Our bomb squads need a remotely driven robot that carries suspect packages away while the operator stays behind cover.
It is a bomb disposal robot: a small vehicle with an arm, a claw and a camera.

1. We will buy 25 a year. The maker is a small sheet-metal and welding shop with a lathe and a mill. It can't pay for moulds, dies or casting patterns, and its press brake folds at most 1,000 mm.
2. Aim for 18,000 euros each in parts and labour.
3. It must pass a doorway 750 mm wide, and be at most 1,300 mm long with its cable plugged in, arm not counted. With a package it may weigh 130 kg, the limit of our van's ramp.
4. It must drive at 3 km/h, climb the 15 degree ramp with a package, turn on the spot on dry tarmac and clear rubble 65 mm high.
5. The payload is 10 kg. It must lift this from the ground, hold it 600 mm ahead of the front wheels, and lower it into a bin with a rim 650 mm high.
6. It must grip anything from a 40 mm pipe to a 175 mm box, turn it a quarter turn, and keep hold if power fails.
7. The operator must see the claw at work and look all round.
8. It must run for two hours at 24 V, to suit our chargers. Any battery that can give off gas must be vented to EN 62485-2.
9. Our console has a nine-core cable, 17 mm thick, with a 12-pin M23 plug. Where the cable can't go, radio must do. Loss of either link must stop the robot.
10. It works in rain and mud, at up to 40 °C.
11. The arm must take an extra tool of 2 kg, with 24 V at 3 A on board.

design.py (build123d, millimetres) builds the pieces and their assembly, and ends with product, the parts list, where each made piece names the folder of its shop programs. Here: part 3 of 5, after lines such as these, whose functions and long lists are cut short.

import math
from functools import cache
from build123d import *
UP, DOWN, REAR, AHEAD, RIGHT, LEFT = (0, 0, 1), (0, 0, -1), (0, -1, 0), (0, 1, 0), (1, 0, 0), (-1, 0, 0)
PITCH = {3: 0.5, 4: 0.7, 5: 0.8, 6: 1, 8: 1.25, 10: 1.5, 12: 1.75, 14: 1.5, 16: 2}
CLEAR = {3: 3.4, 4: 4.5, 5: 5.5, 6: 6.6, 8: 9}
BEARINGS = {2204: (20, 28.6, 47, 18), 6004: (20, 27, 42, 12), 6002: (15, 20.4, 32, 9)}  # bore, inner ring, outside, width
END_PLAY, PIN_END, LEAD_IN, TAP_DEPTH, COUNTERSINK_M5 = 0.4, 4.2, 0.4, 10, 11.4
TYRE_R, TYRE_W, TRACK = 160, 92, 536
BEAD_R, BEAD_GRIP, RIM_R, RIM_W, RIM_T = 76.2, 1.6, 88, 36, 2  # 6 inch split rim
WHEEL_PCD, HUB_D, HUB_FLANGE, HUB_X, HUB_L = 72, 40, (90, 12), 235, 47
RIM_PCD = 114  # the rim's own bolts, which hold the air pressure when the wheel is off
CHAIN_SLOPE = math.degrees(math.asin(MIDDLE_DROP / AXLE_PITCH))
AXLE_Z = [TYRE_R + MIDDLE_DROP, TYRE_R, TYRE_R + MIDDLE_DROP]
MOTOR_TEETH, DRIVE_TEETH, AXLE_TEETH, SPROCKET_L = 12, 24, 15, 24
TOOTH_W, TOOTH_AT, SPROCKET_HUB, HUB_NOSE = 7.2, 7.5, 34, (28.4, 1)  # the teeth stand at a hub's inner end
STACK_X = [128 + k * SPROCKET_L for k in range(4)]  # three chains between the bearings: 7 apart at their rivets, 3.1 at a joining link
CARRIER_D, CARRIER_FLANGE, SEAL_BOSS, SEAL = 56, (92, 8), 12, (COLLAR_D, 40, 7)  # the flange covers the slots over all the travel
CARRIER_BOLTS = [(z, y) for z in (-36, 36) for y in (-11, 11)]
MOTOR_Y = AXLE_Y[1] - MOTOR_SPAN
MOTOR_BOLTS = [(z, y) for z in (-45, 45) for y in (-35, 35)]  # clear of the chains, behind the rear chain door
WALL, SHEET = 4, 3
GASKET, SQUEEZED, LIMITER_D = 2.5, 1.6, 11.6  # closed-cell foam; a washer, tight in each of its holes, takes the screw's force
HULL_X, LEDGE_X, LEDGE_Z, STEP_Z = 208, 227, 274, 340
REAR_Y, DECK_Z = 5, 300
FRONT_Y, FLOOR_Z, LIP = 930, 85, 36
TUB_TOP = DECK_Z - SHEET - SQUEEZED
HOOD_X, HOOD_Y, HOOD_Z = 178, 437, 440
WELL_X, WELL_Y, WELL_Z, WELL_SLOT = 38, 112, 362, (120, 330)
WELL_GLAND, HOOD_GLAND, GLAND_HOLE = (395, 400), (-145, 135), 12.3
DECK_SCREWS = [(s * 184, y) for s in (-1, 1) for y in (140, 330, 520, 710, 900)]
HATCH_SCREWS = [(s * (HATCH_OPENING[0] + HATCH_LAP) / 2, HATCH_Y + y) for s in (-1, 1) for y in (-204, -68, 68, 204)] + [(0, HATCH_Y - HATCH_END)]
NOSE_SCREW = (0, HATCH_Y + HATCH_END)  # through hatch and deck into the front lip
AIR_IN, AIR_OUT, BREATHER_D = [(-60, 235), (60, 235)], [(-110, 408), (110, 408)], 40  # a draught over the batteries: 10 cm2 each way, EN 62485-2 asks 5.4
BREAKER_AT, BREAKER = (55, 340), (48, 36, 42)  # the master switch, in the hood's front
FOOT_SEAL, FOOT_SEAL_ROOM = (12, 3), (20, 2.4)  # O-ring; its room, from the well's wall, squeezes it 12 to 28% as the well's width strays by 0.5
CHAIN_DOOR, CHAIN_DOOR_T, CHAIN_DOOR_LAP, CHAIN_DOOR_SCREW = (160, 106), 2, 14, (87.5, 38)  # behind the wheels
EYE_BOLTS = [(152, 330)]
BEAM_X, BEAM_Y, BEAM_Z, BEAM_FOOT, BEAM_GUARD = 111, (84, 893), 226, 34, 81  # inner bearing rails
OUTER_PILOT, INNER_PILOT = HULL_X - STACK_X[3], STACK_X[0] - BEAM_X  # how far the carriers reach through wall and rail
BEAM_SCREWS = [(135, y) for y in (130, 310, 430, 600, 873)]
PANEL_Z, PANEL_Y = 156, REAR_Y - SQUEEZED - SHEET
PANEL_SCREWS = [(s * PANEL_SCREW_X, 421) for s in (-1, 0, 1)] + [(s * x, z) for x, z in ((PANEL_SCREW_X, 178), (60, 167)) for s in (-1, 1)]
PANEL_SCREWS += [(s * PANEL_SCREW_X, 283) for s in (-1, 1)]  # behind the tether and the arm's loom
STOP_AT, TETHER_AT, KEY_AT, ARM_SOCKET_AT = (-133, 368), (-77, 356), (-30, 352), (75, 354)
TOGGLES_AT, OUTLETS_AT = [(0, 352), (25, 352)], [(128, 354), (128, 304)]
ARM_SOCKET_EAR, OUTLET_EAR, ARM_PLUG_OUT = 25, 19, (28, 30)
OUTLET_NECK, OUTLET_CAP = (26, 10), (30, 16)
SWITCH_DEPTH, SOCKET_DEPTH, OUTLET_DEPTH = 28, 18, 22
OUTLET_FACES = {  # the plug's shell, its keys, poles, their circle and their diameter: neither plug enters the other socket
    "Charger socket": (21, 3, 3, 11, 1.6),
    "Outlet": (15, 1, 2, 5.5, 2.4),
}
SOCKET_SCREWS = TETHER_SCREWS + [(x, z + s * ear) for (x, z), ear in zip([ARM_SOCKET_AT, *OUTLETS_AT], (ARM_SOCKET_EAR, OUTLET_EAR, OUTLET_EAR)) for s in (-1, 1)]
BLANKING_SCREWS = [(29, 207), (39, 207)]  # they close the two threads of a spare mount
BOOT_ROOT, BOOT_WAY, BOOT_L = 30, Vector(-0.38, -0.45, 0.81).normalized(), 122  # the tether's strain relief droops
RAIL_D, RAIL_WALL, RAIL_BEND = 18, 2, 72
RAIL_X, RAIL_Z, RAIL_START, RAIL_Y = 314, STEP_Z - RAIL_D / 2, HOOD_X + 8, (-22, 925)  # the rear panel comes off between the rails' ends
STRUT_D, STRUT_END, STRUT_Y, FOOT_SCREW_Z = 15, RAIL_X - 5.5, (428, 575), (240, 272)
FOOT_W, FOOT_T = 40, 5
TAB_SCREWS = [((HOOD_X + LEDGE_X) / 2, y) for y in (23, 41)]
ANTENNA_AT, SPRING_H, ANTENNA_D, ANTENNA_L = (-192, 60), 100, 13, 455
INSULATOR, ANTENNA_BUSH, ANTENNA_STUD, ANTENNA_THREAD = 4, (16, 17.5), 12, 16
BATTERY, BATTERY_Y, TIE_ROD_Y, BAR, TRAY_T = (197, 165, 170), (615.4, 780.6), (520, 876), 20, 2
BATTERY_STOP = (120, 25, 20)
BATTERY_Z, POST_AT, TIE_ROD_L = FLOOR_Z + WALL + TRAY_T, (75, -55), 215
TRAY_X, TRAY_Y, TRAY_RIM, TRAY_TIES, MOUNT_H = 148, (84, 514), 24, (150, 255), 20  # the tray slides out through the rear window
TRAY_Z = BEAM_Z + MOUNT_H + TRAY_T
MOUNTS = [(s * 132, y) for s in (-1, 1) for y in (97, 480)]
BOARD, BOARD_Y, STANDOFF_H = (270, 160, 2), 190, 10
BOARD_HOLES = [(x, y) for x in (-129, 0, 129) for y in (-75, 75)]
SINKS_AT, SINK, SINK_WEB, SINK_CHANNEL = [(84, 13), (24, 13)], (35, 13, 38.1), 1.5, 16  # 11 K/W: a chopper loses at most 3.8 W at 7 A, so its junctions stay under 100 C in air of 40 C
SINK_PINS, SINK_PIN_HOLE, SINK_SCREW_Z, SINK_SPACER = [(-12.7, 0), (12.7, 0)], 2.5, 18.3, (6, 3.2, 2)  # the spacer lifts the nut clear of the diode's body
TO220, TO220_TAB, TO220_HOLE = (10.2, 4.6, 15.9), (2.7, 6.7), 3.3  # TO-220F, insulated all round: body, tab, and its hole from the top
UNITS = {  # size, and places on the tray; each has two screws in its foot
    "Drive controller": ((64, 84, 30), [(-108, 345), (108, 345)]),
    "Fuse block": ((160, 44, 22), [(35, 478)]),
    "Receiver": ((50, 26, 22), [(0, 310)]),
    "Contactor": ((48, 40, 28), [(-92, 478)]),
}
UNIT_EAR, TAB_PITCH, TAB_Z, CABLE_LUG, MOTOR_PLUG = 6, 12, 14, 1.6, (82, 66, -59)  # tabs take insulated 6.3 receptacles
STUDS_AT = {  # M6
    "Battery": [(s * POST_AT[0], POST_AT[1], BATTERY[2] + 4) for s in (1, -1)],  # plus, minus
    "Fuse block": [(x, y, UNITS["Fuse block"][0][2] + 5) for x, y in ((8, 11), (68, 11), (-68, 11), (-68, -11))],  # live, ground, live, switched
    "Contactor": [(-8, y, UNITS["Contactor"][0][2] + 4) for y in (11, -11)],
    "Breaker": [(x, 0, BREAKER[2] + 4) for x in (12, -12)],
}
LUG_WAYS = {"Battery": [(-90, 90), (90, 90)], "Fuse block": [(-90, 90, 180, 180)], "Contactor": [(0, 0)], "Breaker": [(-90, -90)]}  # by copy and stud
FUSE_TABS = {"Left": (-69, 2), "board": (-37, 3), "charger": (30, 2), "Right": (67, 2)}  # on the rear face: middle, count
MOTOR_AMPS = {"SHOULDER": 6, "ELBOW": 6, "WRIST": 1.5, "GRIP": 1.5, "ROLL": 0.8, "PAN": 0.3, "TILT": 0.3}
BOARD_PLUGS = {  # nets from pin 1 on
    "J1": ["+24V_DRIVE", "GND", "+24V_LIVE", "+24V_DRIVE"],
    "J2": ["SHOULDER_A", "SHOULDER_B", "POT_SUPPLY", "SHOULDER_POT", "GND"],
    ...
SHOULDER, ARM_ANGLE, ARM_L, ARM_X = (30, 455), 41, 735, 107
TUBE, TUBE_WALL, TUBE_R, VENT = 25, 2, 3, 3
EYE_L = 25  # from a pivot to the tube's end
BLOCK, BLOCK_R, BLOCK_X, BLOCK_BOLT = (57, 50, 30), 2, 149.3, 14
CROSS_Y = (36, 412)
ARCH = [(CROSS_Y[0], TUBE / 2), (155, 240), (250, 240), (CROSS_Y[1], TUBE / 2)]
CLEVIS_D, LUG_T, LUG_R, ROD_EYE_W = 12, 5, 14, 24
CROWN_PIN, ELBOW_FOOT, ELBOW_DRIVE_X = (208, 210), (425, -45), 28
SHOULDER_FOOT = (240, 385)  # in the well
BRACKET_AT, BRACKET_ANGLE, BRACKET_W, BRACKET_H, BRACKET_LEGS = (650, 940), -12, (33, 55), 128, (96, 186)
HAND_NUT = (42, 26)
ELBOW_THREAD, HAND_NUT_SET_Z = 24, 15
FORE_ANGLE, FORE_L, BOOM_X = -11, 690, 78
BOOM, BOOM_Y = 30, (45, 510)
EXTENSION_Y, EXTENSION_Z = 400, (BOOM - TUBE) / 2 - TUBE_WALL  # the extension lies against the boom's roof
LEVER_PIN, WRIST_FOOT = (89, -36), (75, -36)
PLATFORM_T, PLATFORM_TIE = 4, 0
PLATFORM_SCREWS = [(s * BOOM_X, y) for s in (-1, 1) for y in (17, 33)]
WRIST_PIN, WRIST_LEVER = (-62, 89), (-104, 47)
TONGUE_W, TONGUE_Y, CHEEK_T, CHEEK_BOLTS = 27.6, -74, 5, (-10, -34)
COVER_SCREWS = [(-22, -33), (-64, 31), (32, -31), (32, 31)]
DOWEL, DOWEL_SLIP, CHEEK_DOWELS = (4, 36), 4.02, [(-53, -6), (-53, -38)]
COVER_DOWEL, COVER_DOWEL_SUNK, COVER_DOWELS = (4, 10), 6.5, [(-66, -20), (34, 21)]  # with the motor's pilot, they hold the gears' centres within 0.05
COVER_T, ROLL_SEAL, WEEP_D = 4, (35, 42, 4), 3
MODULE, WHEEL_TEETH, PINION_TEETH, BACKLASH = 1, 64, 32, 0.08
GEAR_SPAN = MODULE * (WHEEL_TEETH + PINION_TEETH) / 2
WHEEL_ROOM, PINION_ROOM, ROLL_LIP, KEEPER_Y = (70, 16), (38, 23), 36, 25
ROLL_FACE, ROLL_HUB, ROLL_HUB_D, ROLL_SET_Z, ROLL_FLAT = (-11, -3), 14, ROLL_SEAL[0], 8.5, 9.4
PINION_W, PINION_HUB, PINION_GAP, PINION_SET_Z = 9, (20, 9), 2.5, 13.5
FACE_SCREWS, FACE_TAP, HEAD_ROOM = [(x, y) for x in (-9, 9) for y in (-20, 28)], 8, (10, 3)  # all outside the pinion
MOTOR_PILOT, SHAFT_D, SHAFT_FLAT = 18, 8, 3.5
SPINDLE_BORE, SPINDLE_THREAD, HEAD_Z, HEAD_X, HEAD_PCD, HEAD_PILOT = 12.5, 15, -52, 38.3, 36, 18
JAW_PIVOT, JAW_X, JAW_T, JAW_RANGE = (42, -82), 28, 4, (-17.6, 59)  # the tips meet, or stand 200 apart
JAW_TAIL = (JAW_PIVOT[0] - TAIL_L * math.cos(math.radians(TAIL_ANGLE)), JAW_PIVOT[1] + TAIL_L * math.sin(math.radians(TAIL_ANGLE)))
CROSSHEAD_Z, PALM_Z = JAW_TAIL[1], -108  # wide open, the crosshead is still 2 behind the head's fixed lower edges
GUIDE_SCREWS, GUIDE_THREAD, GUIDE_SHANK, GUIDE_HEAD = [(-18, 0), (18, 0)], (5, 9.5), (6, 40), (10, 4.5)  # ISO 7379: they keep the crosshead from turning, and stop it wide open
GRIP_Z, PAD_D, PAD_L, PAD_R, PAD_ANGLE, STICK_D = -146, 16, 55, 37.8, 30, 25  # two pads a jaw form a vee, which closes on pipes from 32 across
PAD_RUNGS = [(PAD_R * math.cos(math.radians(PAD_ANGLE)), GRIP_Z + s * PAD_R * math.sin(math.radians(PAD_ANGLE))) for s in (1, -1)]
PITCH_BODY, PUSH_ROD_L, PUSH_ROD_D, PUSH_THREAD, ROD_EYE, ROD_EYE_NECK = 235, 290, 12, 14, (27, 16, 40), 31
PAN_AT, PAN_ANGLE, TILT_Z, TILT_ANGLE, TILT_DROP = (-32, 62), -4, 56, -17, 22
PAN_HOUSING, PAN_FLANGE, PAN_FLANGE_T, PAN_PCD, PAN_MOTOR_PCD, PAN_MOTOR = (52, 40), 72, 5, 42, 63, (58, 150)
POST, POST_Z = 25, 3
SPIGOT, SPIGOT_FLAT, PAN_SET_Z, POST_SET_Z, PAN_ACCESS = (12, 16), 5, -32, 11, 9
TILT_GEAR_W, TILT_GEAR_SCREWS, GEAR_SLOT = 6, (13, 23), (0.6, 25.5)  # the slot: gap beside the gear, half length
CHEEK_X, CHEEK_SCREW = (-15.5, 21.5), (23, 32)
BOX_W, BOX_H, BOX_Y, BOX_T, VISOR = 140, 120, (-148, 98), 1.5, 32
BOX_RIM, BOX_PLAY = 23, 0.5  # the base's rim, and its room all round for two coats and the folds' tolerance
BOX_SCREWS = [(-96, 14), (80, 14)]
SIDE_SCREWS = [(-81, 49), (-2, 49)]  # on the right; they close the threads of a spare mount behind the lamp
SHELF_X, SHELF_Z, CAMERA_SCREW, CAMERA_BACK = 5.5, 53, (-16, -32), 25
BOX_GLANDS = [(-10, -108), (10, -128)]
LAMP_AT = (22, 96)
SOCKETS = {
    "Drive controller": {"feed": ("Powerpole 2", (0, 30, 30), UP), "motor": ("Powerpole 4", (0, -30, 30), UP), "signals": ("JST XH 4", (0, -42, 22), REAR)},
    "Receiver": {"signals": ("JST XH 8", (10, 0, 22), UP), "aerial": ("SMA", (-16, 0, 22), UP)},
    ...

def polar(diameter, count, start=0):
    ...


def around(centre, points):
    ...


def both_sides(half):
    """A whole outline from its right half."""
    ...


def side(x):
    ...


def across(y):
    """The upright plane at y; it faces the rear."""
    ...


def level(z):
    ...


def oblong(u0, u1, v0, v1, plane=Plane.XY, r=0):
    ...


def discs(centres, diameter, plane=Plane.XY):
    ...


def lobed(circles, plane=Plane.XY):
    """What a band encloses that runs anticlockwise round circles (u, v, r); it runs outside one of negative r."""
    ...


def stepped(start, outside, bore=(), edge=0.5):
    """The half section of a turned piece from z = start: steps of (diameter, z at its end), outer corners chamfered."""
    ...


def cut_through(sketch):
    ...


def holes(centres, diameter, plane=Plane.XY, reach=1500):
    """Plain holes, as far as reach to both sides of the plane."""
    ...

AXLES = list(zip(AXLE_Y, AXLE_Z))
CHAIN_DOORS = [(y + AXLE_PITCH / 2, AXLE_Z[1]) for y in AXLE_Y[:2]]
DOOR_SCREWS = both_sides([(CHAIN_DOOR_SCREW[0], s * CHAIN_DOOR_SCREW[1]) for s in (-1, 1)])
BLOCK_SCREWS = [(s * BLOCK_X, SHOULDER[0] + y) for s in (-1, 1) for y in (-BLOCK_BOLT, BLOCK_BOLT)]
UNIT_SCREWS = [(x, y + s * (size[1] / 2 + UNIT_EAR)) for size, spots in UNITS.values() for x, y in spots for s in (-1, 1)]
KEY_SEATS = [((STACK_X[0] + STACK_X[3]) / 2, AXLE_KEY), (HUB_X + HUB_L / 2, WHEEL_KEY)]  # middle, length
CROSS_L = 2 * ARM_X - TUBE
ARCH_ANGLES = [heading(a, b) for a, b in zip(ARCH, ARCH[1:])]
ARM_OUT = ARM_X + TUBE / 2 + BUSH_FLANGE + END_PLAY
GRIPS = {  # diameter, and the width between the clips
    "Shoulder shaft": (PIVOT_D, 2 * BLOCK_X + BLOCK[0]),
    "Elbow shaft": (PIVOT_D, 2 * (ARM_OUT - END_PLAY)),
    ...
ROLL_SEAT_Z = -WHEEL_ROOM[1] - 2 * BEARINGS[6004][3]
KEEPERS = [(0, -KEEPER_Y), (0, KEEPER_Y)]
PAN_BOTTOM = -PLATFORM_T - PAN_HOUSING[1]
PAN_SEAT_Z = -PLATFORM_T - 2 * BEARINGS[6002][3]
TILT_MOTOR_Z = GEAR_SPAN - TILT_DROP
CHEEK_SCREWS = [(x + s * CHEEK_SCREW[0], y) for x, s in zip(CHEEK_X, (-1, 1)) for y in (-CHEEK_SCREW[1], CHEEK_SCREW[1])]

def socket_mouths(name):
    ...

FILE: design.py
def make_outlet(name):
    """A flange socket: its contacts lie sunk in the insert, and a keyed ring round it takes the plug's shell."""
    shell, keys, poles, circle, contact = OUTLET_FACES[name]
    with BuildPart() as outlet:
        extrude(lobed([(0, OUTLET_EAR, 5), (0, 0, 14), (0, -OUTLET_EAR, 5), (0, 0, 14)]), 3)
        revolve(stepped(-OUTLET_DEPTH, [(20, 1), OUTLET_NECK], edge=0.8), Axis.Z)
        holes([(0, -OUTLET_EAR), (0, OUTLET_EAR)], CLEAR[3])
        with BuildSketch(level(OUTLET_NECK[1])):
            Circle(shell / 2)
            Circle(shell / 2 - 2, mode=Mode.SUBTRACT)
            with PolarLocations(shell / 2, keys, 90):
                Rectangle(2.4, 2.4, mode=Mode.SUBTRACT)
            with PolarLocations(circle / 2, poles):
                Circle(contact / 2)
        extrude(amount=-8, mode=Mode.SUBTRACT)
    return outlet.part


def make_outlet_cap():
    with BuildPart() as cap:
        revolve(stepped(OUTLET_NECK[1], [OUTLET_CAP], edge=0.8), Axis.Z)
    return cap.part


def make_stop_button():
    with BuildPart() as button:
        revolve(stepped(-SWITCH_DEPTH, [(16, 0), (19, 3), (10, 14), (20, 24)], edge=1), Axis.Z)
    return button.part


def make_key_switch():
    with BuildPart() as switch:
        revolve(stepped(-SWITCH_DEPTH, [(16, 0), (20, 4), (12, 6)], edge=0.8), Axis.Z)
        extrude(lobed([(-4, 5, 0), (4, 5, 0), (0, 18, 8)], Plane.YZ), 1, both=True)
    return switch.part


def make_toggle():
    with BuildPart() as toggle:
        extrude(oblong(-6.5, 6.5, -4, 4, level(-13)), 10)
        extrude(oblong(-5, 5, -0.4, 0.4, level(-SOCKET_DEPTH)), 5)
        revolve(stepped(-3, [(6, 5), (3, 14.7)]), Axis.Z)
    return toggle.part


def make_antenna_mount():
    """Bush and flange are the lead's screen; the socket for the spring, its core, is insulated from them."""
    d, length = ANTENNA_BUSH
    with BuildPart() as mount:
        revolve(stepped(-length, [(d, 0), (28, 1.5), (24, INSULATOR)]), Axis.Z)
        holes([(0, 0)], 10, level(INSULATOR), ANTENNA_STUD + 1)
    return mount.part


def make_antenna_spring():
    """A barrel spring, wound tight, between two studded ferrules."""
    coils, first, wire = 19, 12, 4
    radii = [12 + 6 * math.sin(math.pi * k / coils) ** 2 for k in range(coils + 1)]
    with BuildPart() as spring:
        with BuildSketch(Plane.XZ):
            with BuildLine():
                for k in range(coils):
                    z = first + wire * k
                    ThreePointArc((radii[k], z), ((radii[k] + radii[k + 1]) / 2 + 1.5, z + wire / 2), (radii[k + 1], z + wire))
                Polyline((radii[-1], first + wire * coils), (12, SPRING_H - 4), (8, SPRING_H), (4, SPRING_H), (4, SPRING_H + 13), (0, SPRING_H + 13),
                         (0, -ANTENNA_STUD), (5, -ANTENNA_STUD), (5, 0), (14, 0), (14, first - 2), (radii[0], first))
            make_face()
        revolve(axis=Axis.Z)
    return spring.part


def make_swivel_clip():
    """A swivel and snap hook that can hold the tether clear of the wheels."""
    with BuildPart() as clip:
        revolve(stepped(-12, [(6, 0), (22, 4), (16, 14), (8, 19), (13, 24)]), Axis.Z)
        extrude(lobed([(4, 9, 4), (20, -2, 5)], Plane.XZ), 3, both=True)
        extrude(lobed([(20, -2, 2.5), (38, -18, 3.5)], Plane.XZ), 2, both=True)
        extrude(lobed([(39, -21, 7), (47, -35, 11)], Plane.XZ), 3, both=True)
        cut_through(lobed([(41, -25, 3), (47, -35, 6)], Plane.XZ))
    return clip.part


def make_camera():
    with BuildPart() as camera:
        extrude(oblong(-25, 25, 0, 50, across(70), 4), 70 + CAMERA_BACK)
        extrude(discs([(0, 25)], 42, across(122)), 52)
        holes([(0, 25)], 34, across(122), 3)
        holes([(0, 0)], 6.35, reach=8)  # 1/4-20
        socket_mouths("Camera")
    return camera.part


def make_lamp():
    """A floodlight on a hollow stud along z; its reflector tapers to the rear."""
    with BuildPart() as lamp:
        loft([oblong(-42, 4, 2, 22, across(-30), 5), oblong(-50, 18, 0, 34, across(5), 6), oblong(-50, 18, 0, 34, across(24), 6)], ruled=True)
        extrude(oblong(-52, 20, 0, 36, across(24), 8), 12)  # bezel
        extrude(oblong(-46, 14, 4, 30, across(24), 4), 2, mode=Mode.SUBTRACT)
        revolve(stepped(-10, [(10, 0), (18, 6)]), Axis.Z)
    return lamp.part


def make_bundle():
    """Seven inert sticks, taped together."""
    centres = polar(2 * STICK_D, 6)
    with BuildPart() as bundle:
        extrude(discs([(0, 0), *centres], STICK_D - 0.1, side(-88)), 212)
        extrude(lobed([(*c, STICK_D / 2 + 0.3) for c in centres], side(55)), 19)
    return bundle.part


def make_rubber_mount():
    with BuildPart() as mount:
        revolve(stepped(-8, [(5, 0), (20, MOUNT_H)]), Axis.Z)
        holes([(0, 0)], 5, level(MOUNT_H), 8)
    return mount.part


# ================================================================ where each copy stands, and on which body
OUT_OF_TUB, OUT_OF_HOOD = (0, 0, 260), (0, 0, -160)
SIDES = {-1: "left", 1: "right"}


def facing(point, way, x_way=None):
    """A place at point whose z runs along way."""
    return Plane(point, x_dir=x_way or (UP if way[0] else RIGHT), z_dir=way).location


def spot(frame, *point):
    return tuple((frame * Pos(*point)).position)


def along(frame, way):
    return tuple(round(v, 6) + 0 for v in Vector(spot(frame, *way)) - frame.position)


def between(a, b, x_way=RIGHT):
    return facing(a, tuple(Vector(b) - Vector(a)), x_way)


def on(body, *places):
    return [(body, place) for place in places]


def each(copies, *places):
    """The given places on each of these copies."""
    return [(body, frame * place) for body, frame in copies for place in places]


def at_points(points, z, way=UP):
    return [facing((x, y, z), way) for x, y in points]


def on_panel(points, y=PANEL_Y, way=REAR):
    return on("hull", *[facing((x, y, z), way) for x, z in points])


def both_ends(half):
    return [Pos(0, 0, half), facing((0, 0, -half), DOWN)]


def both_faces(half):
    return [facing((s * half, 0, 0), (s, 0, 0)) for s in SIDES]


HOME, FLIPPED, HALF_TURN = Location(), Rot(0, 180, 0), Rot(0, 0, 180)
OUTWARD = {-1: FLIPPED, 1: HOME}
ARM = Pos(0, *SHOULDER) * Rot(ARM_ANGLE, 0, 0)
FORE = Pos(spot(ARM, 0, ARM_L, 0)) * Rot(FORE_ANGLE, 0, 0)
WRIST_AT = spot(FORE, BOOM_X, FORE_L, EXTENSION_Z)
WRIST = Pos(WRIST_AT) * Pos(0, -WRIST_PIN[0], -WRIST_PIN[1])
PAN_BASE = FORE * Pos(*PAN_AT, BOOM / 2 + PLATFORM_T)
PAN = PAN_BASE * Rot(0, 0, PAN_ANGLE)
TILT = PAN * Pos(0, 0, TILT_Z) * Rot(TILT_ANGLE, 0, 0)
CAMERA = TILT * Pos(0, 0, TILT_DROP)
SHOULDER_ENDS = (0, *SHOULDER_FOOT), spot(ARM, 0, *CROWN_PIN)
ELBOW_ENDS = spot(ARM, ELBOW_DRIVE_X, *ELBOW_FOOT), spot(FORE, ELBOW_DRIVE_X, *LEVER_PIN)
PITCH_ENDS = spot(FORE, BOOM_X, *WRIST_FOOT), spot(WRIST, 0, *WRIST_LEVER)
SHOULDER_JACK, ELBOW_JACK, PITCH_JACK = between(*SHOULDER_ENDS), between(*ELBOW_ENDS, LEFT), between(*PITCH_ENDS)
SHOULDER_SPAN, ELBOW_SPAN, PITCH_SPAN = [math.dist(*ends) for ends in (SHOULDER_ENDS, ELBOW_ENDS, PITCH_ENDS)]
ROLL_MOTOR = WRIST * facing((-GEAR_SPAN, 0, COVER_T), DOWN)
TILT_MOTOR = CAMERA * facing((SHELF_X, 0, TILT_MOTOR_Z), RIGHT)
ROLL_SHAFT = ROLL_MOTOR * Rot(0, 0, 180 + 180 / PINION_TEETH)
TILT_SHAFT = TILT_MOTOR * Rot(0, 0, (180 / PINION_TEETH + TILT_ANGLE * WHEEL_TEETH / PINION_TEETH) % (360 / PINION_TEETH))
BLOCK_TOP, BAR_Z = HOOD_Z + BLOCK[2], BATTERY_Z + BATTERY[2] + BAR / 2
SPRING_Z = BLOCK_TOP + WALL + INSULATOR
BOARD_Z = TRAY_Z - TRAY_T + STANDOFF_H

HULL = on("hull", HOME)
HUBS = [(f"{hand} {name} wheel", facing((0, *axle), (s, 0, 0))) for s, hand in SIDES.items() for name, axle in zip(("rear", "middle", "front"), AXLES)]
REARS, MIDDLES, FRONTS = HUBS[0::3], HUBS[1::3], HUBS[2::3]
OUTPUTS = [(f"{hand} motor", facing((0, MOTOR_Y, AXLE_Z[1]), (s, 0, 0))) for s, hand in SIDES.items()]
SEATS = each(HUBS, Pos(0, 0, STACK_X[3])) + each(HUBS, facing((0, 0, STACK_X[0]), DOWN))  # six outer, six inner
CARRIERS = on("hull", *[place for _, place in SEATS])
GEARMOTORS = on("hull", *[place * Pos(0, 0, BEAM_X) for _, place in OUTPUTS])
INNER, CENTRE, OUTER = [Pos(0, 0, x) for x in STACK_X[:3]]
RAILS = on("hull", Pos(0, 0, RAIL_Z) * FLIPPED, Pos(0, 0, RAIL_Z))
FEET = on("hull", *[Pos(0, y, 0) * turn for turn in (HALF_TURN, HOME) for y in STRUT_Y])
DOORS = on("hull", *[Pos(0, *centre) * turn for turn in (HALF_TURN, HOME) for centre in CHAIN_DOORS])
JAWS = [("front jaw", WRIST), ("rear jaw", WRIST * HALF_TURN)]
SINKS = on("hull", *at_points(around((0, BOARD_Y), SINKS_AT), BOARD_Z + BOARD[2]))

PLACES = {name: HULL for name in ("Tub", "Rear wall", "Front wall", "Front lip", "Deck", "Deck gasket", "Hatch", "Hatch gasket", "Hood", "Hood frame", "Hood front", "Bulkhead", "Well",
                                  "Rear panel", "Panel gasket", "Left bearing rail", "Right bearing rail", "Battery tray", "Electronics tray")}
PLACES |= {name: on("hull", *at_points(spots, TRAY_Z)) for name, (_, spots) in UNITS.items()}
PLACES |= {name: on("lower arm", ARM * Pos(0, *start) * Rot(angle, 0, 0)) for name, start, angle in zip(("Arch post", "Arch crown", "Arch strut"), ARCH, ARCH_ANGLES)}

PLACES |= {  # hull
    "Deck screw": on("hull", *at_points(DECK_SCREWS, DECK_Z)),
    "Deck nut": on("hull", *at_points(DECK_SCREWS, TUB_TOP - WALL, DOWN)),
    "Hatch screw": on("hull", *at_points(HATCH_SCREWS, DECK_Z + SQUEEZED + SHEET)),
    "Hatch nut": on("hull", *at_points(HATCH_SCREWS, DECK_Z - SHEET, DOWN)),
    "Nose screw": on("hull", Pos(*NOSE_SCREW, DECK_Z + SQUEEZED + SHEET)),
    "Nose nut": on("hull", facing((*NOSE_SCREW, TUB_TOP - WALL), DOWN)),
    "Deck washer": on("hull", *at_points([*DECK_SCREWS, NOSE_SCREW], TUB_TOP)),
    "Hatch washer": on("hull", *at_points([*HATCH_SCREWS, NOSE_SCREW], DECK_Z)),
    "Panel washer": on_panel(PANEL_SCREWS, REAR_Y),
    "Chain door": DOORS,
    "Door screw": each(DOORS, *[facing((HULL_X + CHAIN_DOOR_T, *p), RIGHT) for p in DOOR_SCREWS]),
    "Door nut": each(DOORS, *[facing((HULL_X - WALL, *p), LEFT) for p in DOOR_SCREWS]),
    "Breather": on_panel(AIR_OUT, HOOD_Y, AHEAD) + on_panel(AIR_IN, FRONT_Y + WALL, AHEAD),
    "Panel screw": on_panel(PANEL_SCREWS),
    "Panel nut": on_panel(PANEL_SCREWS, REAR_Y + WALL, AHEAD),
    "Side rail": RAILS,
    "Rail tab": each(RAILS[:1], Pos(0, 0, -RAIL_D / 2 - WALL / 2)) + each(RAILS[1:], Pos(0, 0, RAIL_D / 2 + WALL / 2)),
    "Rail strut": each(FEET, Pos(0, 0, RAIL_Z)),
    "Rail foot": FEET,
    "Rail plug": each(RAILS, facing((RAIL_X, RAIL_Y[1], 0), AHEAD), facing((RAIL_START, RAIL_Y[0], 0), LEFT)),
    "Rail step": on("hull", *[Pos(s * TAB_SCREWS[0][0], 0, 0) for s in SIDES]),
    "Foot screw": each(FEET, *[facing((HULL_X + FOOT_T - 0.1, 0, z), RIGHT) for z in FOOT_SCREW_Z]),
    "Tab screw": on("hull", *at_points(both_sides(TAB_SCREWS), STEP_Z + WALL)),
    "Foot nut": each(FEET, *[facing((HULL_X - WALL, 0, z), LEFT) for z in FOOT_SCREW_Z]),
    "Tab nut": on("hull", *at_points(both_sides(TAB_SCREWS), STEP_Z - WALL, DOWN)),
    "Pivot block": on("hull", Pos(-BLOCK_X, *SHOULDER) * HALF_TURN, Pos(BLOCK_X, *SHOULDER)),
    "Plate screw": on("hull", *at_points(BLOCK_SCREWS[:2], BLOCK_TOP + WALL)),
    "Block screw": on("hull", *at_points(BLOCK_SCREWS[2:], BLOCK_TOP)),
    "Hood nut": on("hull", *at_points(BLOCK_SCREWS + EYE_BOLTS, HOOD_Z - WALL, DOWN)),
    "Eye bolt": on("hull", *[place * Rot(0, 0, 90) for place in at_points(EYE_BOLTS, HOOD_Z)]),
    "Well gland": on("hull", facing((WELL_X + WALL, *WELL_GLAND), RIGHT)),
    "Antenna plate": on("hull", Pos(0, 0, BLOCK_TOP)),
    "Antenna mount": on("hull", Pos(*ANTENNA_AT, BLOCK_TOP + WALL)),
    "Antenna spring": on("hull", Pos(*ANTENNA_AT, SPRING_Z)),
    "Antenna nut": on("hull", facing((*ANTENNA_AT, BLOCK_TOP), DOWN)),
    "Antenna rod": on("hull", Pos(*ANTENNA_AT, SPRING_Z + SPRING_H)),
    "Swivel clip": on("hull", Pos(*ANTENNA_AT, SPRING_Z + SPRING_H + ANTENNA_L)),
    "Hood gland": on("hull", Pos(*HOOD_GLAND, HOOD_Z)),
}
PLACES |= {  # wheel drive
    "Carrier": CARRIERS[:6],
    "Inner carrier": CARRIERS[6:],
    "Carrier screw": each(CARRIERS[:6], *at_points(CARRIER_BOLTS, OUTER_PILOT - WALL, DOWN)) + each(CARRIERS[6:], *at_points(CARRIER_BOLTS, INNER_PILOT - WALL, DOWN)),
    "Axle bearing": CARRIERS,
    "Axle bearing ring": SEATS,
    "Axle seal": each(CARRIERS[:6], Pos(0, 0, OUTER_PILOT + CARRIER_FLANGE[1] + SEAL_BOSS - SEAL[2] - 0.5)),
    "Axle": HUBS,
    "Axle key": each(HUBS, Pos(0, 0, KEY_SEATS[0][0])),
    "Axle sprocket": each(FRONTS, OUTER) + each(REARS, CENTRE),
    "Sprocket hub": each(MIDDLES, INNER),
    "Middle sprocket": each(MIDDLES, CENTRE, OUTER),
    "Drive sprocket": each(MIDDLES, INNER),
    "Motor sprocket": each(OUTPUTS, INNER),
    "Axle spacer": each(REARS, OUTER) + each(FRONTS, CENTRE) + each(REARS + FRONTS, INNER),
    "End washer": each(OUTPUTS, CENTRE) + each(SEATS[6:], Pos(0, 0, BEARINGS[2204][3])),
    "Left gearmotor": GEARMOTORS[:1],
    "Right gearmotor": GEARMOTORS[1:],
    "Left output": each(OUTPUTS[:1], Pos(0, 0, BEAM_X)),
    "Right output": each(OUTPUTS[1:], Pos(0, 0, BEAM_X)),
    "Motor screw": each(GEARMOTORS, *at_points(MOTOR_BOLTS, WALL + 1.6)),
    "Motor washer": each(GEARMOTORS, *at_points(MOTOR_BOLTS, WALL)),
    "Floor screw": on("hull", *at_points(both_sides(BEAM_SCREWS)[::-1], FLOOR_Z, DOWN)),
    "Floor nut": on("hull", *at_points(both_sides(BEAM_SCREWS)[::-1], FLOOR_Z + 2 * WALL)),
    "Axle chain": on("hull", *[Pos(s * (x + TOOTH_AT), *axle) * Rot(rise * CHAIN_SLOPE, 0, 0) * turn
                               for s, turn in OUTWARD.items() for x, axle, rise in zip(STACK_X[1:3], AXLES, (-1, 1))]),
    "Motor chain": on("hull", *[Pos(s * (STACK_X[0] + TOOTH_AT), MOTOR_Y, AXLE_Z[1]) * turn for s, turn in OUTWARD.items()]),
    "Wheel key": each(HUBS, Pos(0, 0, KEY_SEATS[1][0])),
    "Hub": HUBS,
    "Rim half": each(HUBS, Pos(0, 0, TRACK / 2)) + each(HUBS, facing((0, 0, TRACK / 2), DOWN)),
    "Tyre": each(HUBS, Pos(0, 0, TRACK / 2)),
    "Wheel bolt": each(HUBS, *at_points(polar(WHEEL_PCD, 4, 45), TRACK / 2 + RIM_T)),
    "Rim bolt": each(HUBS, *at_points(polar(RIM_PCD, 4, 45), TRACK / 2 + RIM_T)),
    "Rim nut": each(HUBS, *at_points(polar(RIM_PCD, 4, 45), TRACK / 2 - RIM_T, DOWN)),  # inboard, where no one takes them for wheel nuts
    "Wheel washer": each(HUBS, Pos(0, 0, HUB_X + HUB_L)),
    "Wheel nut": each(HUBS, Pos(0, 0, HUB_X + HUB_L + 3)),
}
PLACES |= {  # electrics
    "Battery": on("hull", Pos(0, BATTERY_Y[0], BATTERY_Z), Pos(0, BATTERY_Y[1], BATTERY_Z) * HALF_TURN),
    "Battery bar": on("hull", Pos(0, TIE_ROD_Y[0] - BAR / 2, BAR_Z)),
    "Tie rod": on("hull", *[Pos(0, y, FLOOR_Z - 5 + TIE_ROD_L) for y in TIE_ROD_Y]),
    "Tie rod anchor": on("hull", *[facing((0, y, FLOOR_Z), DOWN) for y in TIE_ROD_Y]),
    "Tie rod nut": on("hull", *[Pos(0, y, z) for z in (BATTERY_Z + BATTERY_STOP[2], BAR_Z + BAR / 2) for y in TIE_ROD_Y]),
    "Battery stop": on("hull", *[Pos(0, y, BATTERY_Z) for y in TIE_ROD_Y]),
    "Rubber mount": on("hull", *at_points(MOUNTS, BEAM_Z)),
    "Mount nut": on("hull", *at_points(MOUNTS, BEAM_Z - WALL, DOWN)),
    "Tray screw": on("hull", *at_points(MOUNTS, TRAY_Z)),
    "Unit screw": on("hull", *at_points(UNIT_SCREWS, TRAY_Z + 3)),
    "Unit nut": on("hull", *at_points(UNIT_SCREWS, TRAY_Z - TRAY_T, DOWN)),
    "Standoff": on("hull", *at_points(around((0, BOARD_Y), BOARD_HOLES), TRAY_Z - TRAY_T)),
    "Control board": on("hull", Pos(0, BOARD_Y, BOARD_Z)),
    "Board screw": on("hull", *at_points(around((0, BOARD_Y), BOARD_HOLES), BOARD_Z + BOARD[2])),
    "Heat sink": SINKS,
    "Chopper transistor": SINKS,
    "Freewheel diode": each(SINKS, HALF_TURN),
    "Sink screw": each(SINKS, facing((0, -SINK_WEB / 2 - TO220_TAB[0], SINK_SCREW_Z), REAR)),
    "Sink spacer": each(SINKS, facing((0, SINK_WEB / 2 + TO220_TAB[0], SINK_SCREW_Z), AHEAD)),
    "Breaker": on_panel([BREAKER_AT], HOOD_Y - WALL),
    "Breaker nut": on_panel([BREAKER_AT], HOOD_Y, AHEAD),
    "Tether socket": on_panel([TETHER_AT]),
    "Tether plug": on_panel([TETHER_AT]),
    "Tether ring": on_panel([TETHER_AT]),
    "Arm socket": on_panel([ARM_SOCKET_AT]),
    "Arm plug": on_panel([ARM_SOCKET_AT]),
    "Charger socket": on_panel(OUTLETS_AT[:1]),
    "Charger cap": on_panel(OUTLETS_AT[:1]),
    "Outlet": on_panel(OUTLETS_AT[1:]),
    "Outlet cap": on_panel(OUTLETS_AT[1:]),
    "Socket screw": on_panel(SOCKET_SCREWS, PANEL_Y - 3),
    "Blanking screw": on_panel(BLANKING_SCREWS),
    "Stop button": on_panel([STOP_AT]),
    "Key switch": on_panel([KEY_AT]),
    "Switch nut": on_panel([STOP_AT, KEY_AT], PANEL_Y + SHEET, AHEAD),
    "Toggle": on_panel(TOGGLES_AT),
    "Toggle nut": on_panel(TOGGLES_AT),
}
PLACES |= {  # arm
    "Round eye": on("lower arm", *[ARM * Pos(s * ARM_X, 0, 0) for s in SIDES]) + on("forearm", FORE * Pos(BOOM_X, FORE_L, EXTENSION_Z) * HALF_TURN),
    "Arm tube": on("lower arm", *[ARM * Pos(s * ARM_X, EYE_L, 0) for s in SIDES]),
    "Elbow eye": on("lower arm", *[ARM * Pos(s * ARM_X, ARM_L, 0) for s in SIDES]),
    "Cross tube": on("lower arm", *[ARM * Pos(CROSS_L / 2, y, 0) * Rot(0, 0, 90) for y in CROSS_Y]),
    "Crown lug": on("lower arm", *[ARM * Pos(s * (TUBE + LUG_T) / 2, *CROWN_PIN) for s in SIDES]),
    "Elbow lug": on("lower arm", *[ARM * Pos(ELBOW_DRIVE_X + s * (TUBE + LUG_T) / 2, 0, 0) for s in SIDES]),
    "Tool bracket": on("lower arm", Pos(-ARM_X - TUBE / 2, *BRACKET_AT) * Rot(BRACKET_ANGLE, 0, 0)),
    "Shoulder shaft": on("hull", facing((0, *SHOULDER), RIGHT)),
    "Shoulder actuator": on("shoulder case", SHOULDER_JACK),
    "Shoulder rod": on("shoulder rod", SHOULDER_JACK * Pos(0, 0, SHOULDER_SPAN)),
    "Foot pin": on("hull", facing(SHOULDER_ENDS[0], RIGHT)),
    "Foot spacer": on("hull", *[facing((s * WELL_X, *SHOULDER_FOOT), (-s, 0, 0)) for s in SIDES]),
    "Clevis pin": on("lower arm", facing(SHOULDER_ENDS[1], RIGHT), facing(ELBOW_ENDS[0], RIGHT)) + on("forearm", facing(ELBOW_ENDS[1], LEFT)),
    "Elbow actuator": on("elbow case", ELBOW_JACK),
    "Elbow rod": on("elbow rod", ELBOW_JACK * Pos(0, 0, ELBOW_SPAN)),
    "Elbow shaft": on("forearm", FORE * facing((0, 0, 0), RIGHT)),
    "Elbow nut": on("forearm", FORE * facing((ARM_OUT, 0, 0), RIGHT, AHEAD)),
    "Forearm eye": on("forearm", *[FORE * Pos(s * BOOM_X, 0, 0) for s in SIDES]),
    "Torque tube": on("forearm", FORE * Pos(BOOM_X - BOOM / 2, 0, 0) * Rot(0, 0, 90)),
    "Boom": on("forearm", FORE * Pos(BOOM_X, BOOM_Y[0], 0)),
    "Boom extension": on("forearm", FORE * Pos(BOOM_X, EXTENSION_Y, EXTENSION_Z)),
    "Elbow lever": on("forearm", *[FORE * Pos(ELBOW_DRIVE_X + s * (TUBE + LUG_T) / 2, 0, 0) for s in SIDES]),
    "Boom lug": on("forearm", *[FORE * Pos(BOOM_X + s * (BOOM + WALL) / 2, *WRIST_FOOT) for s in SIDES]),
    "Link pin": on("forearm", facing(PITCH_ENDS[0], RIGHT)) + on("wrist", facing(PITCH_ENDS[1], RIGHT)),
    "Wrist actuator": on("pitch case", PITCH_JACK),
    "Wrist rod": on("pitch rod", PITCH_JACK * Pos(0, 0, PITCH_SPAN - ROD_EYE_NECK - PUSH_ROD_L)),
    "Push rod": on("pitch rod", PITCH_JACK * Pos(0, 0, PITCH_SPAN - ROD_EYE_NECK - PUSH_ROD_L)),
    "Rod eye": on("pitch rod", PITCH_JACK * Pos(0, 0, PITCH_SPAN)),
}
PLACES |= {  # wrist and claw
    "Wrist housing": on("wrist", WRIST),
    "Wrist cover": on("wrist", WRIST),
    "Cover screw": each(on("wrist", WRIST), *at_points(COVER_SCREWS, COVER_T)),
    "Cover dowel": each(on("wrist", WRIST), *at_points(COVER_DOWELS, -COVER_DOWEL_SUNK)),
    "Wrist cheek": on("wrist", *[WRIST * Pos(s * (TONGUE_W + CHEEK_T) / 2, 0, 0) for s in SIDES]),
    "Cheek bolt": on("wrist", *[WRIST * facing((TONGUE_W / 2 + CHEEK_T, WRIST_PIN[0], z), RIGHT) for z in CHEEK_BOLTS]),
    "Cheek nut": on("wrist", *[WRIST * facing((-TONGUE_W / 2 - CHEEK_T, WRIST_PIN[0], z), LEFT) for z in CHEEK_BOLTS]),
    "Cheek dowel": on("wrist", *[WRIST * facing((-DOWEL[1] / 2, *p), RIGHT) for p in CHEEK_DOWELS]),
    "Roll seal": on("wrist", WRIST),
    "Wrist pin": on("wrist", facing(WRIST_AT, RIGHT)),
    "Roll bearing": on("wrist", *[WRIST * Pos(0, 0, ROLL_SEAT_Z + k * BEARINGS[6004][3]) for k in range(2)]),
    "Roll bearing ring": on("claw", *[WRIST * Pos(0, 0, ROLL_SEAT_Z + k * BEARINGS[6004][3]) for k in range(2)]),
    "Keeper screw": each(on("wrist", WRIST), *at_points(KEEPERS, -WHEEL_ROOM[1])),
    "Roll motor": on("wrist", ROLL_MOTOR),
    "Roll output": on("roll pinion", ROLL_SHAFT),
    "Pinion": on("roll pinion", ROLL_SHAFT * Pos(0, 0, COVER_T + PINION_GAP)) + on("tilt pinion", TILT_SHAFT * Pos(0, 0, SHEET + PINION_GAP)),
    "Face screw": each(on("wrist", ROLL_MOTOR), *at_points(FACE_SCREWS, COVER_T)) + each(on("camera", TILT_MOTOR), *at_points(FACE_SCREWS, SHEET)),
    "Roll spindle": on("claw", WRIST),
    "Roll gear": on("claw", WRIST),
    "Hub set screw": on("claw", WRIST * facing((ROLL_FLAT + 8, 0, ROLL_SET_Z), RIGHT)) + on("pan", PAN * facing((SPIGOT_FLAT + 8, 0, POST_SET_Z), RIGHT)),
    "Grip actuator": on("claw", WRIST * Pos(0, 0, ROLL_HUB)),
    "Grip rod": on("grip screw", WRIST),
    "Crosshead": on("crosshead", WRIST * Pos(0, 0, CROSSHEAD_Z)),
    "Guide screw": each(on("claw", WRIST), *at_points(GUIDE_SCREWS, HEAD_Z - SHEET, DOWN)),
    "Claw head": on("claw", WRIST),
    "Head screw": each(on("claw", WRIST), *at_points(polar(HEAD_PCD, 4, 45), HEAD_Z - SHEET, DOWN)),
    "Jaw plate": each(JAWS, *[Pos(s * (JAW_X + JAW_T / 2), 0, 0) for s in SIDES]),
    "Rung": each(JAWS, *[facing((0, *p), RIGHT) for p in (JAW_TAIL, *PAD_RUNGS)]),
    "Jaw pad": each(JAWS, *[facing((-PAD_L / 2, *p), RIGHT) for p in PAD_RUNGS]),
    "Jaw pin": on("claw", *[frame * facing((0, *JAW_PIVOT), RIGHT) for _, frame in JAWS]),
    "Small bush": each(each(JAWS, Pos(0, *JAW_PIVOT)), *both_faces(JAW_X + JAW_T)) + on("camera", *[TILT * facing((x, 0, 0), (-s, 0, 0)) for x, s in zip(CHEEK_X, SIDES)]),
    "Bundle": on("load", WRIST * Pos(0, 0, GRIP_Z)),
}
PLACES |= {  # camera head
    "Platform": on("forearm", FORE * Pos(0, 0, BOOM / 2)),
    "Platform screw": each(on("forearm", FORE), *at_points(PLATFORM_SCREWS, BOOM / 2 + PLATFORM_T)),
    "Pan housing": on("forearm", PAN_BASE),
    "Pan screw": each(on("forearm", PAN_BASE), *at_points(polar(PAN_MOTOR_PCD, 4, 45), PAN_BOTTOM + PAN_FLANGE_T), *at_points(polar(PAN_PCD, 3, 30), 0)),
    "Pan bearing": on("forearm", *[PAN * Pos(0, 0, PAN_SEAT_Z + k * BEARINGS[6002][3]) for k in (1, 0)]),
    "Pan bearing ring": on("pan", *[PAN * Pos(0, 0, PAN_SEAT_Z + k * BEARINGS[6002][3]) for k in (1, 0)]),
    "Pan motor": on("forearm", PAN_BASE * Pos(0, 0, PAN_BOTTOM)),
    "Pan output": on("pan", PAN * Pos(0, 0, PAN_BOTTOM)),
    "Pan spindle": on("pan", PAN),
    "Spindle clip": on("pan", PAN * facing((0, 0, PAN_SEAT_Z), DOWN)),
    "Spindle set screw": on("pan", PAN * facing((SHAFT_FLAT + 5, 0, PAN_SET_Z), RIGHT)),
    "Pan post": on("pan", PAN),
    "Tilt gear": on("pan", PAN * facing((POST / 2, 0, TILT_Z), RIGHT)),
    "Gear screw": on("pan", *[PAN * facing((POST / 2 + TILT_GEAR_W, 0, TILT_Z - z), RIGHT) for z in TILT_GEAR_SCREWS]),
    "Tilt pin": on("pan", PAN * facing((sum(CHEEK_X) / 2, 0, TILT_Z), RIGHT)),
    "Tilt cheek": on("camera", CAMERA * Pos(CHEEK_X[0], 0, 0) * HALF_TURN, CAMERA * Pos(CHEEK_X[1], 0, 0)),
    "Cheek screw": each(on("camera", CAMERA), *at_points(CHEEK_SCREWS, -WALL, DOWN)),
    "Shelf nut": each(on("camera", CAMERA), *at_points(CHEEK_SCREWS[:2], BOX_T + SHEET)),
    "Box nut": each(on("camera", CAMERA), *at_points(CHEEK_SCREWS[2:], BOX_T), *[facing((s * (BOX_W / 2 - 2 * BOX_T - BOX_PLAY), *p), (-s, 0, 0)) for s in SIDES for p in BOX_SCREWS]),
    "Box screw": on("camera", *[CAMERA * facing((s * BOX_W / 2, *p), (s, 0, 0)) for s in SIDES for p in BOX_SCREWS]),
    "Side screw": on("camera", *[CAMERA * facing((BOX_W / 2, *p), RIGHT) for p in SIDE_SCREWS]),
    "Side nut": on("camera", *[CAMERA * facing((BOX_W / 2 - BOX_T, *p), LEFT) for p in SIDE_SCREWS]),
    "Box gland": each(on("camera", CAMERA), Pos(*BOX_GLANDS[0], BOX_T)),
    "Video gland": each(on("camera", CAMERA), Pos(*BOX_GLANDS[1], BOX_T)),
    "Camera base": on("camera", CAMERA),
    "Camera cover": on("camera", CAMERA),
    "Camera back": on("camera", CAMERA),
    "Camera front": on("camera", CAMERA),
    "Camera window": on("camera", CAMERA),
    "Camera shelf": on("camera", CAMERA),
    "Tilt motor": on("camera", TILT_MOTOR),
    "Tilt output": on("tilt pinion", TILT_SHAFT),
    "Camera": on("camera", CAMERA * Pos(*CAMERA_SCREW, SHELF_Z)),
    "Camera screw": on("camera", CAMERA * facing((*CAMERA_SCREW, SHELF_Z - SHEET), DOWN)),
    "Lamp": on("camera", CAMERA * facing((BOX_W / 2, *LAMP_AT), RIGHT, DOWN)),
    "Lamp nut": on("camera", CAMERA * facing((BOX_W / 2 - BOX_T, *LAMP_AT), LEFT)),
}


def clips(*pins):
    return [copy for pin in pins for copy in each(PLACES[pin], *both_ends(GRIPS[pin][1] / 2 + END_PLAY + 0.02))]


TERMINALS = {(f"{name}-{k + 1}", n): frame * Pos(*at) * Rot(0, 0, ways[k][n])
             for name, ways in LUG_WAYS.items() for k, (_, frame) in enumerate(PLACES[name]) for n, at in enumerate(STUDS_AT[name])}
PLACES |= {  # what sits on other copies
    "Sprocket key": each(PLACES["Motor sprocket"], Pos(0, 0, SPROCKET_L / 2)),
    "Foot seal": each(PLACES["Foot spacer"], Pos(0, 0, FOOT_SEAL_ROOM[1] / 2)),
    "Breather nut": each(PLACES["Breather"], facing((0, 0, -WALL), DOWN)),
    "End screw": each(PLACES["End washer"], Pos(0, 0, 2)),
    "Sink nut": each(PLACES["Sink spacer"], Pos(0, 0, SINK_SPACER[2])),
    "Pivot bush": each(PLACES["Elbow eye"] + PLACES["Round eye"], *both_faces(TUBE / 2)),
    "Grease nipple": each(PLACES["Elbow eye"], Pos(0, 0, TUBE / 2)),
    "Rung screw": each(PLACES["Rung"], *both_ends(JAW_X + JAW_T)),
    "Pinion set screw": each(PLACES["Pinion"], facing((SHAFT_FLAT + 6, 0, PINION_SET_Z), RIGHT)),
    "Nut set screw": each(PLACES["Elbow nut"], facing((HAND_NUT[0] / 2 - 3, 0, HAND_NUT_SET_Z), RIGHT)),
    "Gland nut": each(PLACES["Well gland"] + PLACES["Hood gland"], facing((0, 0, -WALL), DOWN)) + each(PLACES["Box gland"] + PLACES["Video gland"], facing((0, 0, -BOX_T), DOWN)),
    "Terminal nut": each(on("hull", *TERMINALS.values()), Pos(0, 0, CABLE_LUG)),
    "Terminal boot": on("hull", *TERMINALS.values()),
    "Shaft clip": clips("Shoulder shaft", "Wrist pin") + clips("Elbow shaft")[1:],
    "Clevis clip": clips("Foot pin", "Clevis pin"),
    "Pin clip": clips("Jaw pin", "Link pin", "Tilt pin"),
}


def placed(name, piece):
    return [place * piece for _, place in PLACES[name]]


# ================================================================ words for the product's description
def copies(name, first=1, last=None):
    return [f"{name}-{k}" for k in range(first, (last or len(PLACES[name])) + 1)]


def place_of(copy):
    name, _, number = copy.rpartition("-")
    return PLACES[name][int(number) - 1][1]


def put(what, first=1, last=None, way=UP, travel=30, then=()):
    """Steps that fit a copy, or a run of a piece's copies, each from the given side of its own frame; then: the further moves on its way out."""
    steps = {}
    for copy in copies(what, first, last) if what in PLACES else [what]:
        steps.setdefault(along(place_of(copy), way), []).append(copy)
    if then:
        return [{"put": names, "path": [tuple(travel * v for v in source), *then]} for source, names in steps.items()]
    return [{"put": names, "from": source, "travel": travel} for source, names in steps.items()]


def bring(names, source, travel):
    return [{"put": names, "from": source, "travel": travel}]


def unit(fixed, moving, way=UP, travel=30):
    return bring([fixed, moving], along(place_of(fixed), way), travel)


def group(name, start, *steps):
    return [{"group": name, "steps": [{"put": start if isinstance(start, list) else [start]}, *sum(steps, [])]}]


def joined(how, names, hosts):
    """Each copy to its host; several copies in a row share one."""
    return [[name, hosts[k * len(hosts) // len(names)], how] for k, name in enumerate(names)]


def thread(male, d, start, end, pitch=None):
    return {"male": male, "d": d, "pitch": pitch or PITCH[d], "from": start, "to": end}


def female(points, d, z0, z1, pitch=None):
    return [thread(False, d, (x, y, z0), (x, y, z1), pitch) for x, y in points]


def stud(d, z0, z1, pitch=None):
    return [thread(True, d, (0, 0, z0), (0, 0, z1), pitch)]


def terminals(name):
    return [thread(True, 6, (x, y, z), (x, y, z + 10)) for x, y, z in STUDS_AT[name]]


def made(material, finish, *names, **more):
    return {name: {"folder": name.lower().replace(" ", "_"), "material": material, "finish": finish, **more} for name in names}


def standard(size, *names):
    return {name: {"bought": size} for name in names}


def bought(name, what, material, finish, grams, threads=None, **more):
    return {name: {"bought": what, "material": material, "finish": finish, "grams": grams, **({"threads": threads} if threads else {}), **more}}


def hinge(name, parent, at, axis=RIGHT, span=None, moves=None):
    return {"name": name, "type": "hinge", "on": parent, "moves": moves or name, "at": at, "axis": axis, **({"range": span} if span else {})}


def slide(name, parent, frame, span, moves=None, **more):
    return {"name": name, "type": "slide", "on": parent, "moves": moves or name, "at": tuple(frame.position), "axis": along(frame, UP), "range": span, **more}


def drive(joint, fixed, moving, rated, peak, speed):
    return {"joint": joint, "by": [fixed + "-1", moving + "-1"], "rated": rated, "peak": peak, "speed": speed, "brake": "motor" not in fixed.split()}


def carrier_steps(k):
    carrier, seal = (f"Carrier-{k}", put(f"Axle seal-{k}")) if k <= 6 else (f"Inner carrier-{k - 6}", [])
    return (group(f"carrier {k}", carrier, unit(f"Axle bearing-{k}", f"Axle bearing ring-{k}", DOWN), seal)
            + bring([f"@carrier {k}"], along(place_of(carrier), UP), 30) + put("Carrier screw", 4 * k - 3, 4 * k, travel=100, then=[OUT_OF_TUB]))


def drive_rail_steps(k, hand):
    inward = 37 * (3 - 2 * k)
    return group(f"{hand} drive", f"{hand} bearing rail-1", put("Floor nut", 5 * k - 4, 5 * k, travel=8), put("Mount nut", 2 * k - 1, 2 * k, travel=8),
                 *[carrier_steps(n) for n in range(3 * k + 4, 3 * k + 7)]) + [{"put": [f"@{hand} drive"], "path": [(inward, 0, 0), OUT_OF_TUB]}]


def cluster_steps(k):
    return (group(f"sprockets {k}", f"Sprocket hub-{k}", put(f"Middle sprocket-{2 * k - 1}", travel=50), put(f"Middle sprocket-{2 * k}"), put(f"Drive sprocket-{k}", way=DOWN))
            + bring([f"@sprockets {k}"], along(place_of(f"Sprocket hub-{k}"), DOWN), 95))


def motor_steps(k, hand):
    inward = 49 * (3 - 2 * k)
    return group(f"{hand} gearmotor", [f"{hand} gearmotor-1", f"{hand} output-1"], put(f"Sprocket key-{k}", way=RIGHT, travel=80), put(f"Motor sprocket-{k}"),
                 put(f"End washer-{k}"), put(f"End screw-{k}")) + [{"put": [f"@{hand} gearmotor"], "path": [(inward, 0, 0), OUT_OF_TUB]}]

def chopper_steps(k):
    """Transistor and diode are screwed to their sink, with thermal paste, before they are soldered in."""
    return group(f"chopper {k}", f"Heat sink-{k}", put(f"Chopper transistor-{k}", way=REAR), put(f"Freewheel diode-{k}", way=REAR),
                 put(f"Sink screw-{k}"), put(f"Sink spacer-{k}"), put(f"Sink nut-{k}")) + bring([f"@chopper {k}"], UP, 30)


def side_rail_steps(k):
    return group(f"side rail {k}", f"Side rail-{k}", put("Rail strut", 2 * k - 1, 2 * k, LEFT), put("Rail foot", 2 * k - 1, 2 * k, LEFT),
                 bring([f"Rail tab-{k}"], UP, 20)) + bring([f"@side rail {k}"], (2 * k - 3, 0, 0), 80)


def wheel_steps(k):
    return (group(f"wheel {k}", f"Tyre-{k}", put(f"Rim half-{k}", travel=60), put(f"Rim half-{k + 6}", travel=60),
                  put("Rim bolt", 4 * k - 3, 4 * k, travel=60), put("Rim nut", 4 * k - 3, 4 * k, travel=60))
            + bring([f"@wheel {k}"], along(place_of(f"Tyre-{k}"), UP), 100))


def jaw_steps(k):
    """A jaw is built up on one plate, and slides in with its tail rung in the crosshead's groove."""
    return (group(f"jaw {k}", f"Jaw plate-{2 * k - 1}", put("Rung", 3 * k - 2, 3 * k), put("Jaw pad", 2 * k - 1, 2 * k, travel=60), put(f"Jaw plate-{2 * k}", way=RIGHT),
                  put("Small bush", 2 * k - 1, 2 * k), put("Rung screw", 6 * k - 5, 6 * k)) + bring([f"@jaw {k}"], along(JAWS[k - 1][1], AHEAD), 60))


# ================================================================ wiring
def end(copy, by, at, out=UP, **more):
    """A terminal, given in its copy's own frame."""
    frame = place_of(copy)
    ways = {word: along(frame, way) for word, way in more.items() if word in ("row", "exit")}
    return {"on": copy, "by": by, "at": spot(frame, *at), "out": along(frame, out), **more, **ways}


def socket(copy, name, **more):
    by, at, out = SOCKETS[copy.rpartition("-")[0]][name]
    return end(copy, by, at, out, **{"row": RIGHT, **more})


def spades(name):
    return end("Fuse block-1", "spade 6.3", (FUSE_TABS[name][0], -UNITS["Fuse block"][0][1] / 2, TAB_Z), REAR, row=RIGHT, pitch=TAB_PITCH)


def lug(copy, number, **more):
    frame = TERMINALS[copy, number]
    return {"on": copy, "by": "ring M6", "at": tuple(frame.position), "out": along(frame, RIGHT), "row": along(frame, UP), **more}


def outlet(copy, tab, keyed):
    return end(copy, f"spade {tab}", (0, 0, -OUTLET_DEPTH), DOWN, pitch=TAB_PITCH, row=RIGHT, keyed=keyed)


def board(ref, **more):
    return {"board": "Control board-1", "ref": ref, **more}


def tie(copy, frame, *at, way=AHEAD, **more):
    return {"tie": copy, "at": spot(frame, *at), "along": along(frame, way), **more}


def tape(copy, *at):
    return {"by": "tape", "on": copy, "at": spot(place_of(copy), *at), "along": along(place_of(copy), AHEAD)}


def gland(copy):
    return {"by": copy, "at": spot(place_of(copy), 0, 0, 4), "along": along(place_of(copy), UP)}


def lead(name, after, a, b, way, wires, cover=None, **more):
    """A harness with two ends; its wires (net, size, amps) go from pin to pin in turn."""
    return {"name": name, "after": after, "ends": {"a": a, "b": b}, "runs": [{"via": ["a", *way, "b"], **({"cover": cover} if cover else {})}],
            "wires": [[net, f"a.{k}", f"b.{k}", size, amps] for k, (net, size, amps) in enumerate(wires, 1)], **more}


def strap(name, after, net, a, b, way, colour="red"):
    return lead(name, after, a, b, way, [(net, f"16 mm2 flex {colour}", 45)])


def signals(ref, size="AWG24", amps=0.3):
    return [(net, f"{size} {'black' if net == 'GND' else colour}", amps) for net, colour in zip(BOARD_PLUGS[ref], 2 * COLOURS)]


def arm_wires(source, target, pins):
    """The wires of the arm plug's pins; pins: the pin at the target for each net."""
    amps = {net: MOTOR_AMPS.get(net[:-2], 0.9) for net in pins}
    return [[net, f"{source}.{k}", f"{target}.{pins[net]}", f"AWG{18 if amps[net] > 2 else 22} flex {COLOURS[(k - 1) % 7] if k <= 7 else 'black'}", amps[net]]
            for k, net in enumerate(BOARD_PLUGS["J3"], 1) if net in pins]


def pair(motor):
    return {f"{motor}_A": 1, f"{motor}_B": 2}


def pot_wires(motor, target, size="AWG26 flex"):
    """From the arm plug to pins 3 to 5 of a drive; pan and tilt share their supply's two solder cups."""
    nets, first = BOARD_PLUGS["J12"], len(BOARD_PLUGS["J3"] + BOARD_PLUGS["J4"]) + 1
    wiper = nets.index(f"{motor}_POT")
    supply = min(wiper, nets.index("PAN_POT")) - 1
    return [[nets[k], f"plug.{first + k}", f"{target}.{pin}", f"{size} {colour}", 0.01] for pin, k, colour in ((3, supply, "pink"), (4, wiper, "white"), (5, supply + 2, "grey"))]


ON_TRAY, ON_PANEL, ON_DECK, LAST = "Tray screw-4", "Toggle nut-2", "Breaker nut-1", "Tether plug-1"
COLOURS = ("red", "orange", "yellow", "green", "blue", "violet", "brown", "white", "grey")
LOOM_X, LOOM_Z = CROSS_L / 2 - 6.4, TUBE / 2 + 6.4
BOOT_TIP = Vector(0, 0, BOOT_ROOT) + BOOT_WAY * BOOT_L
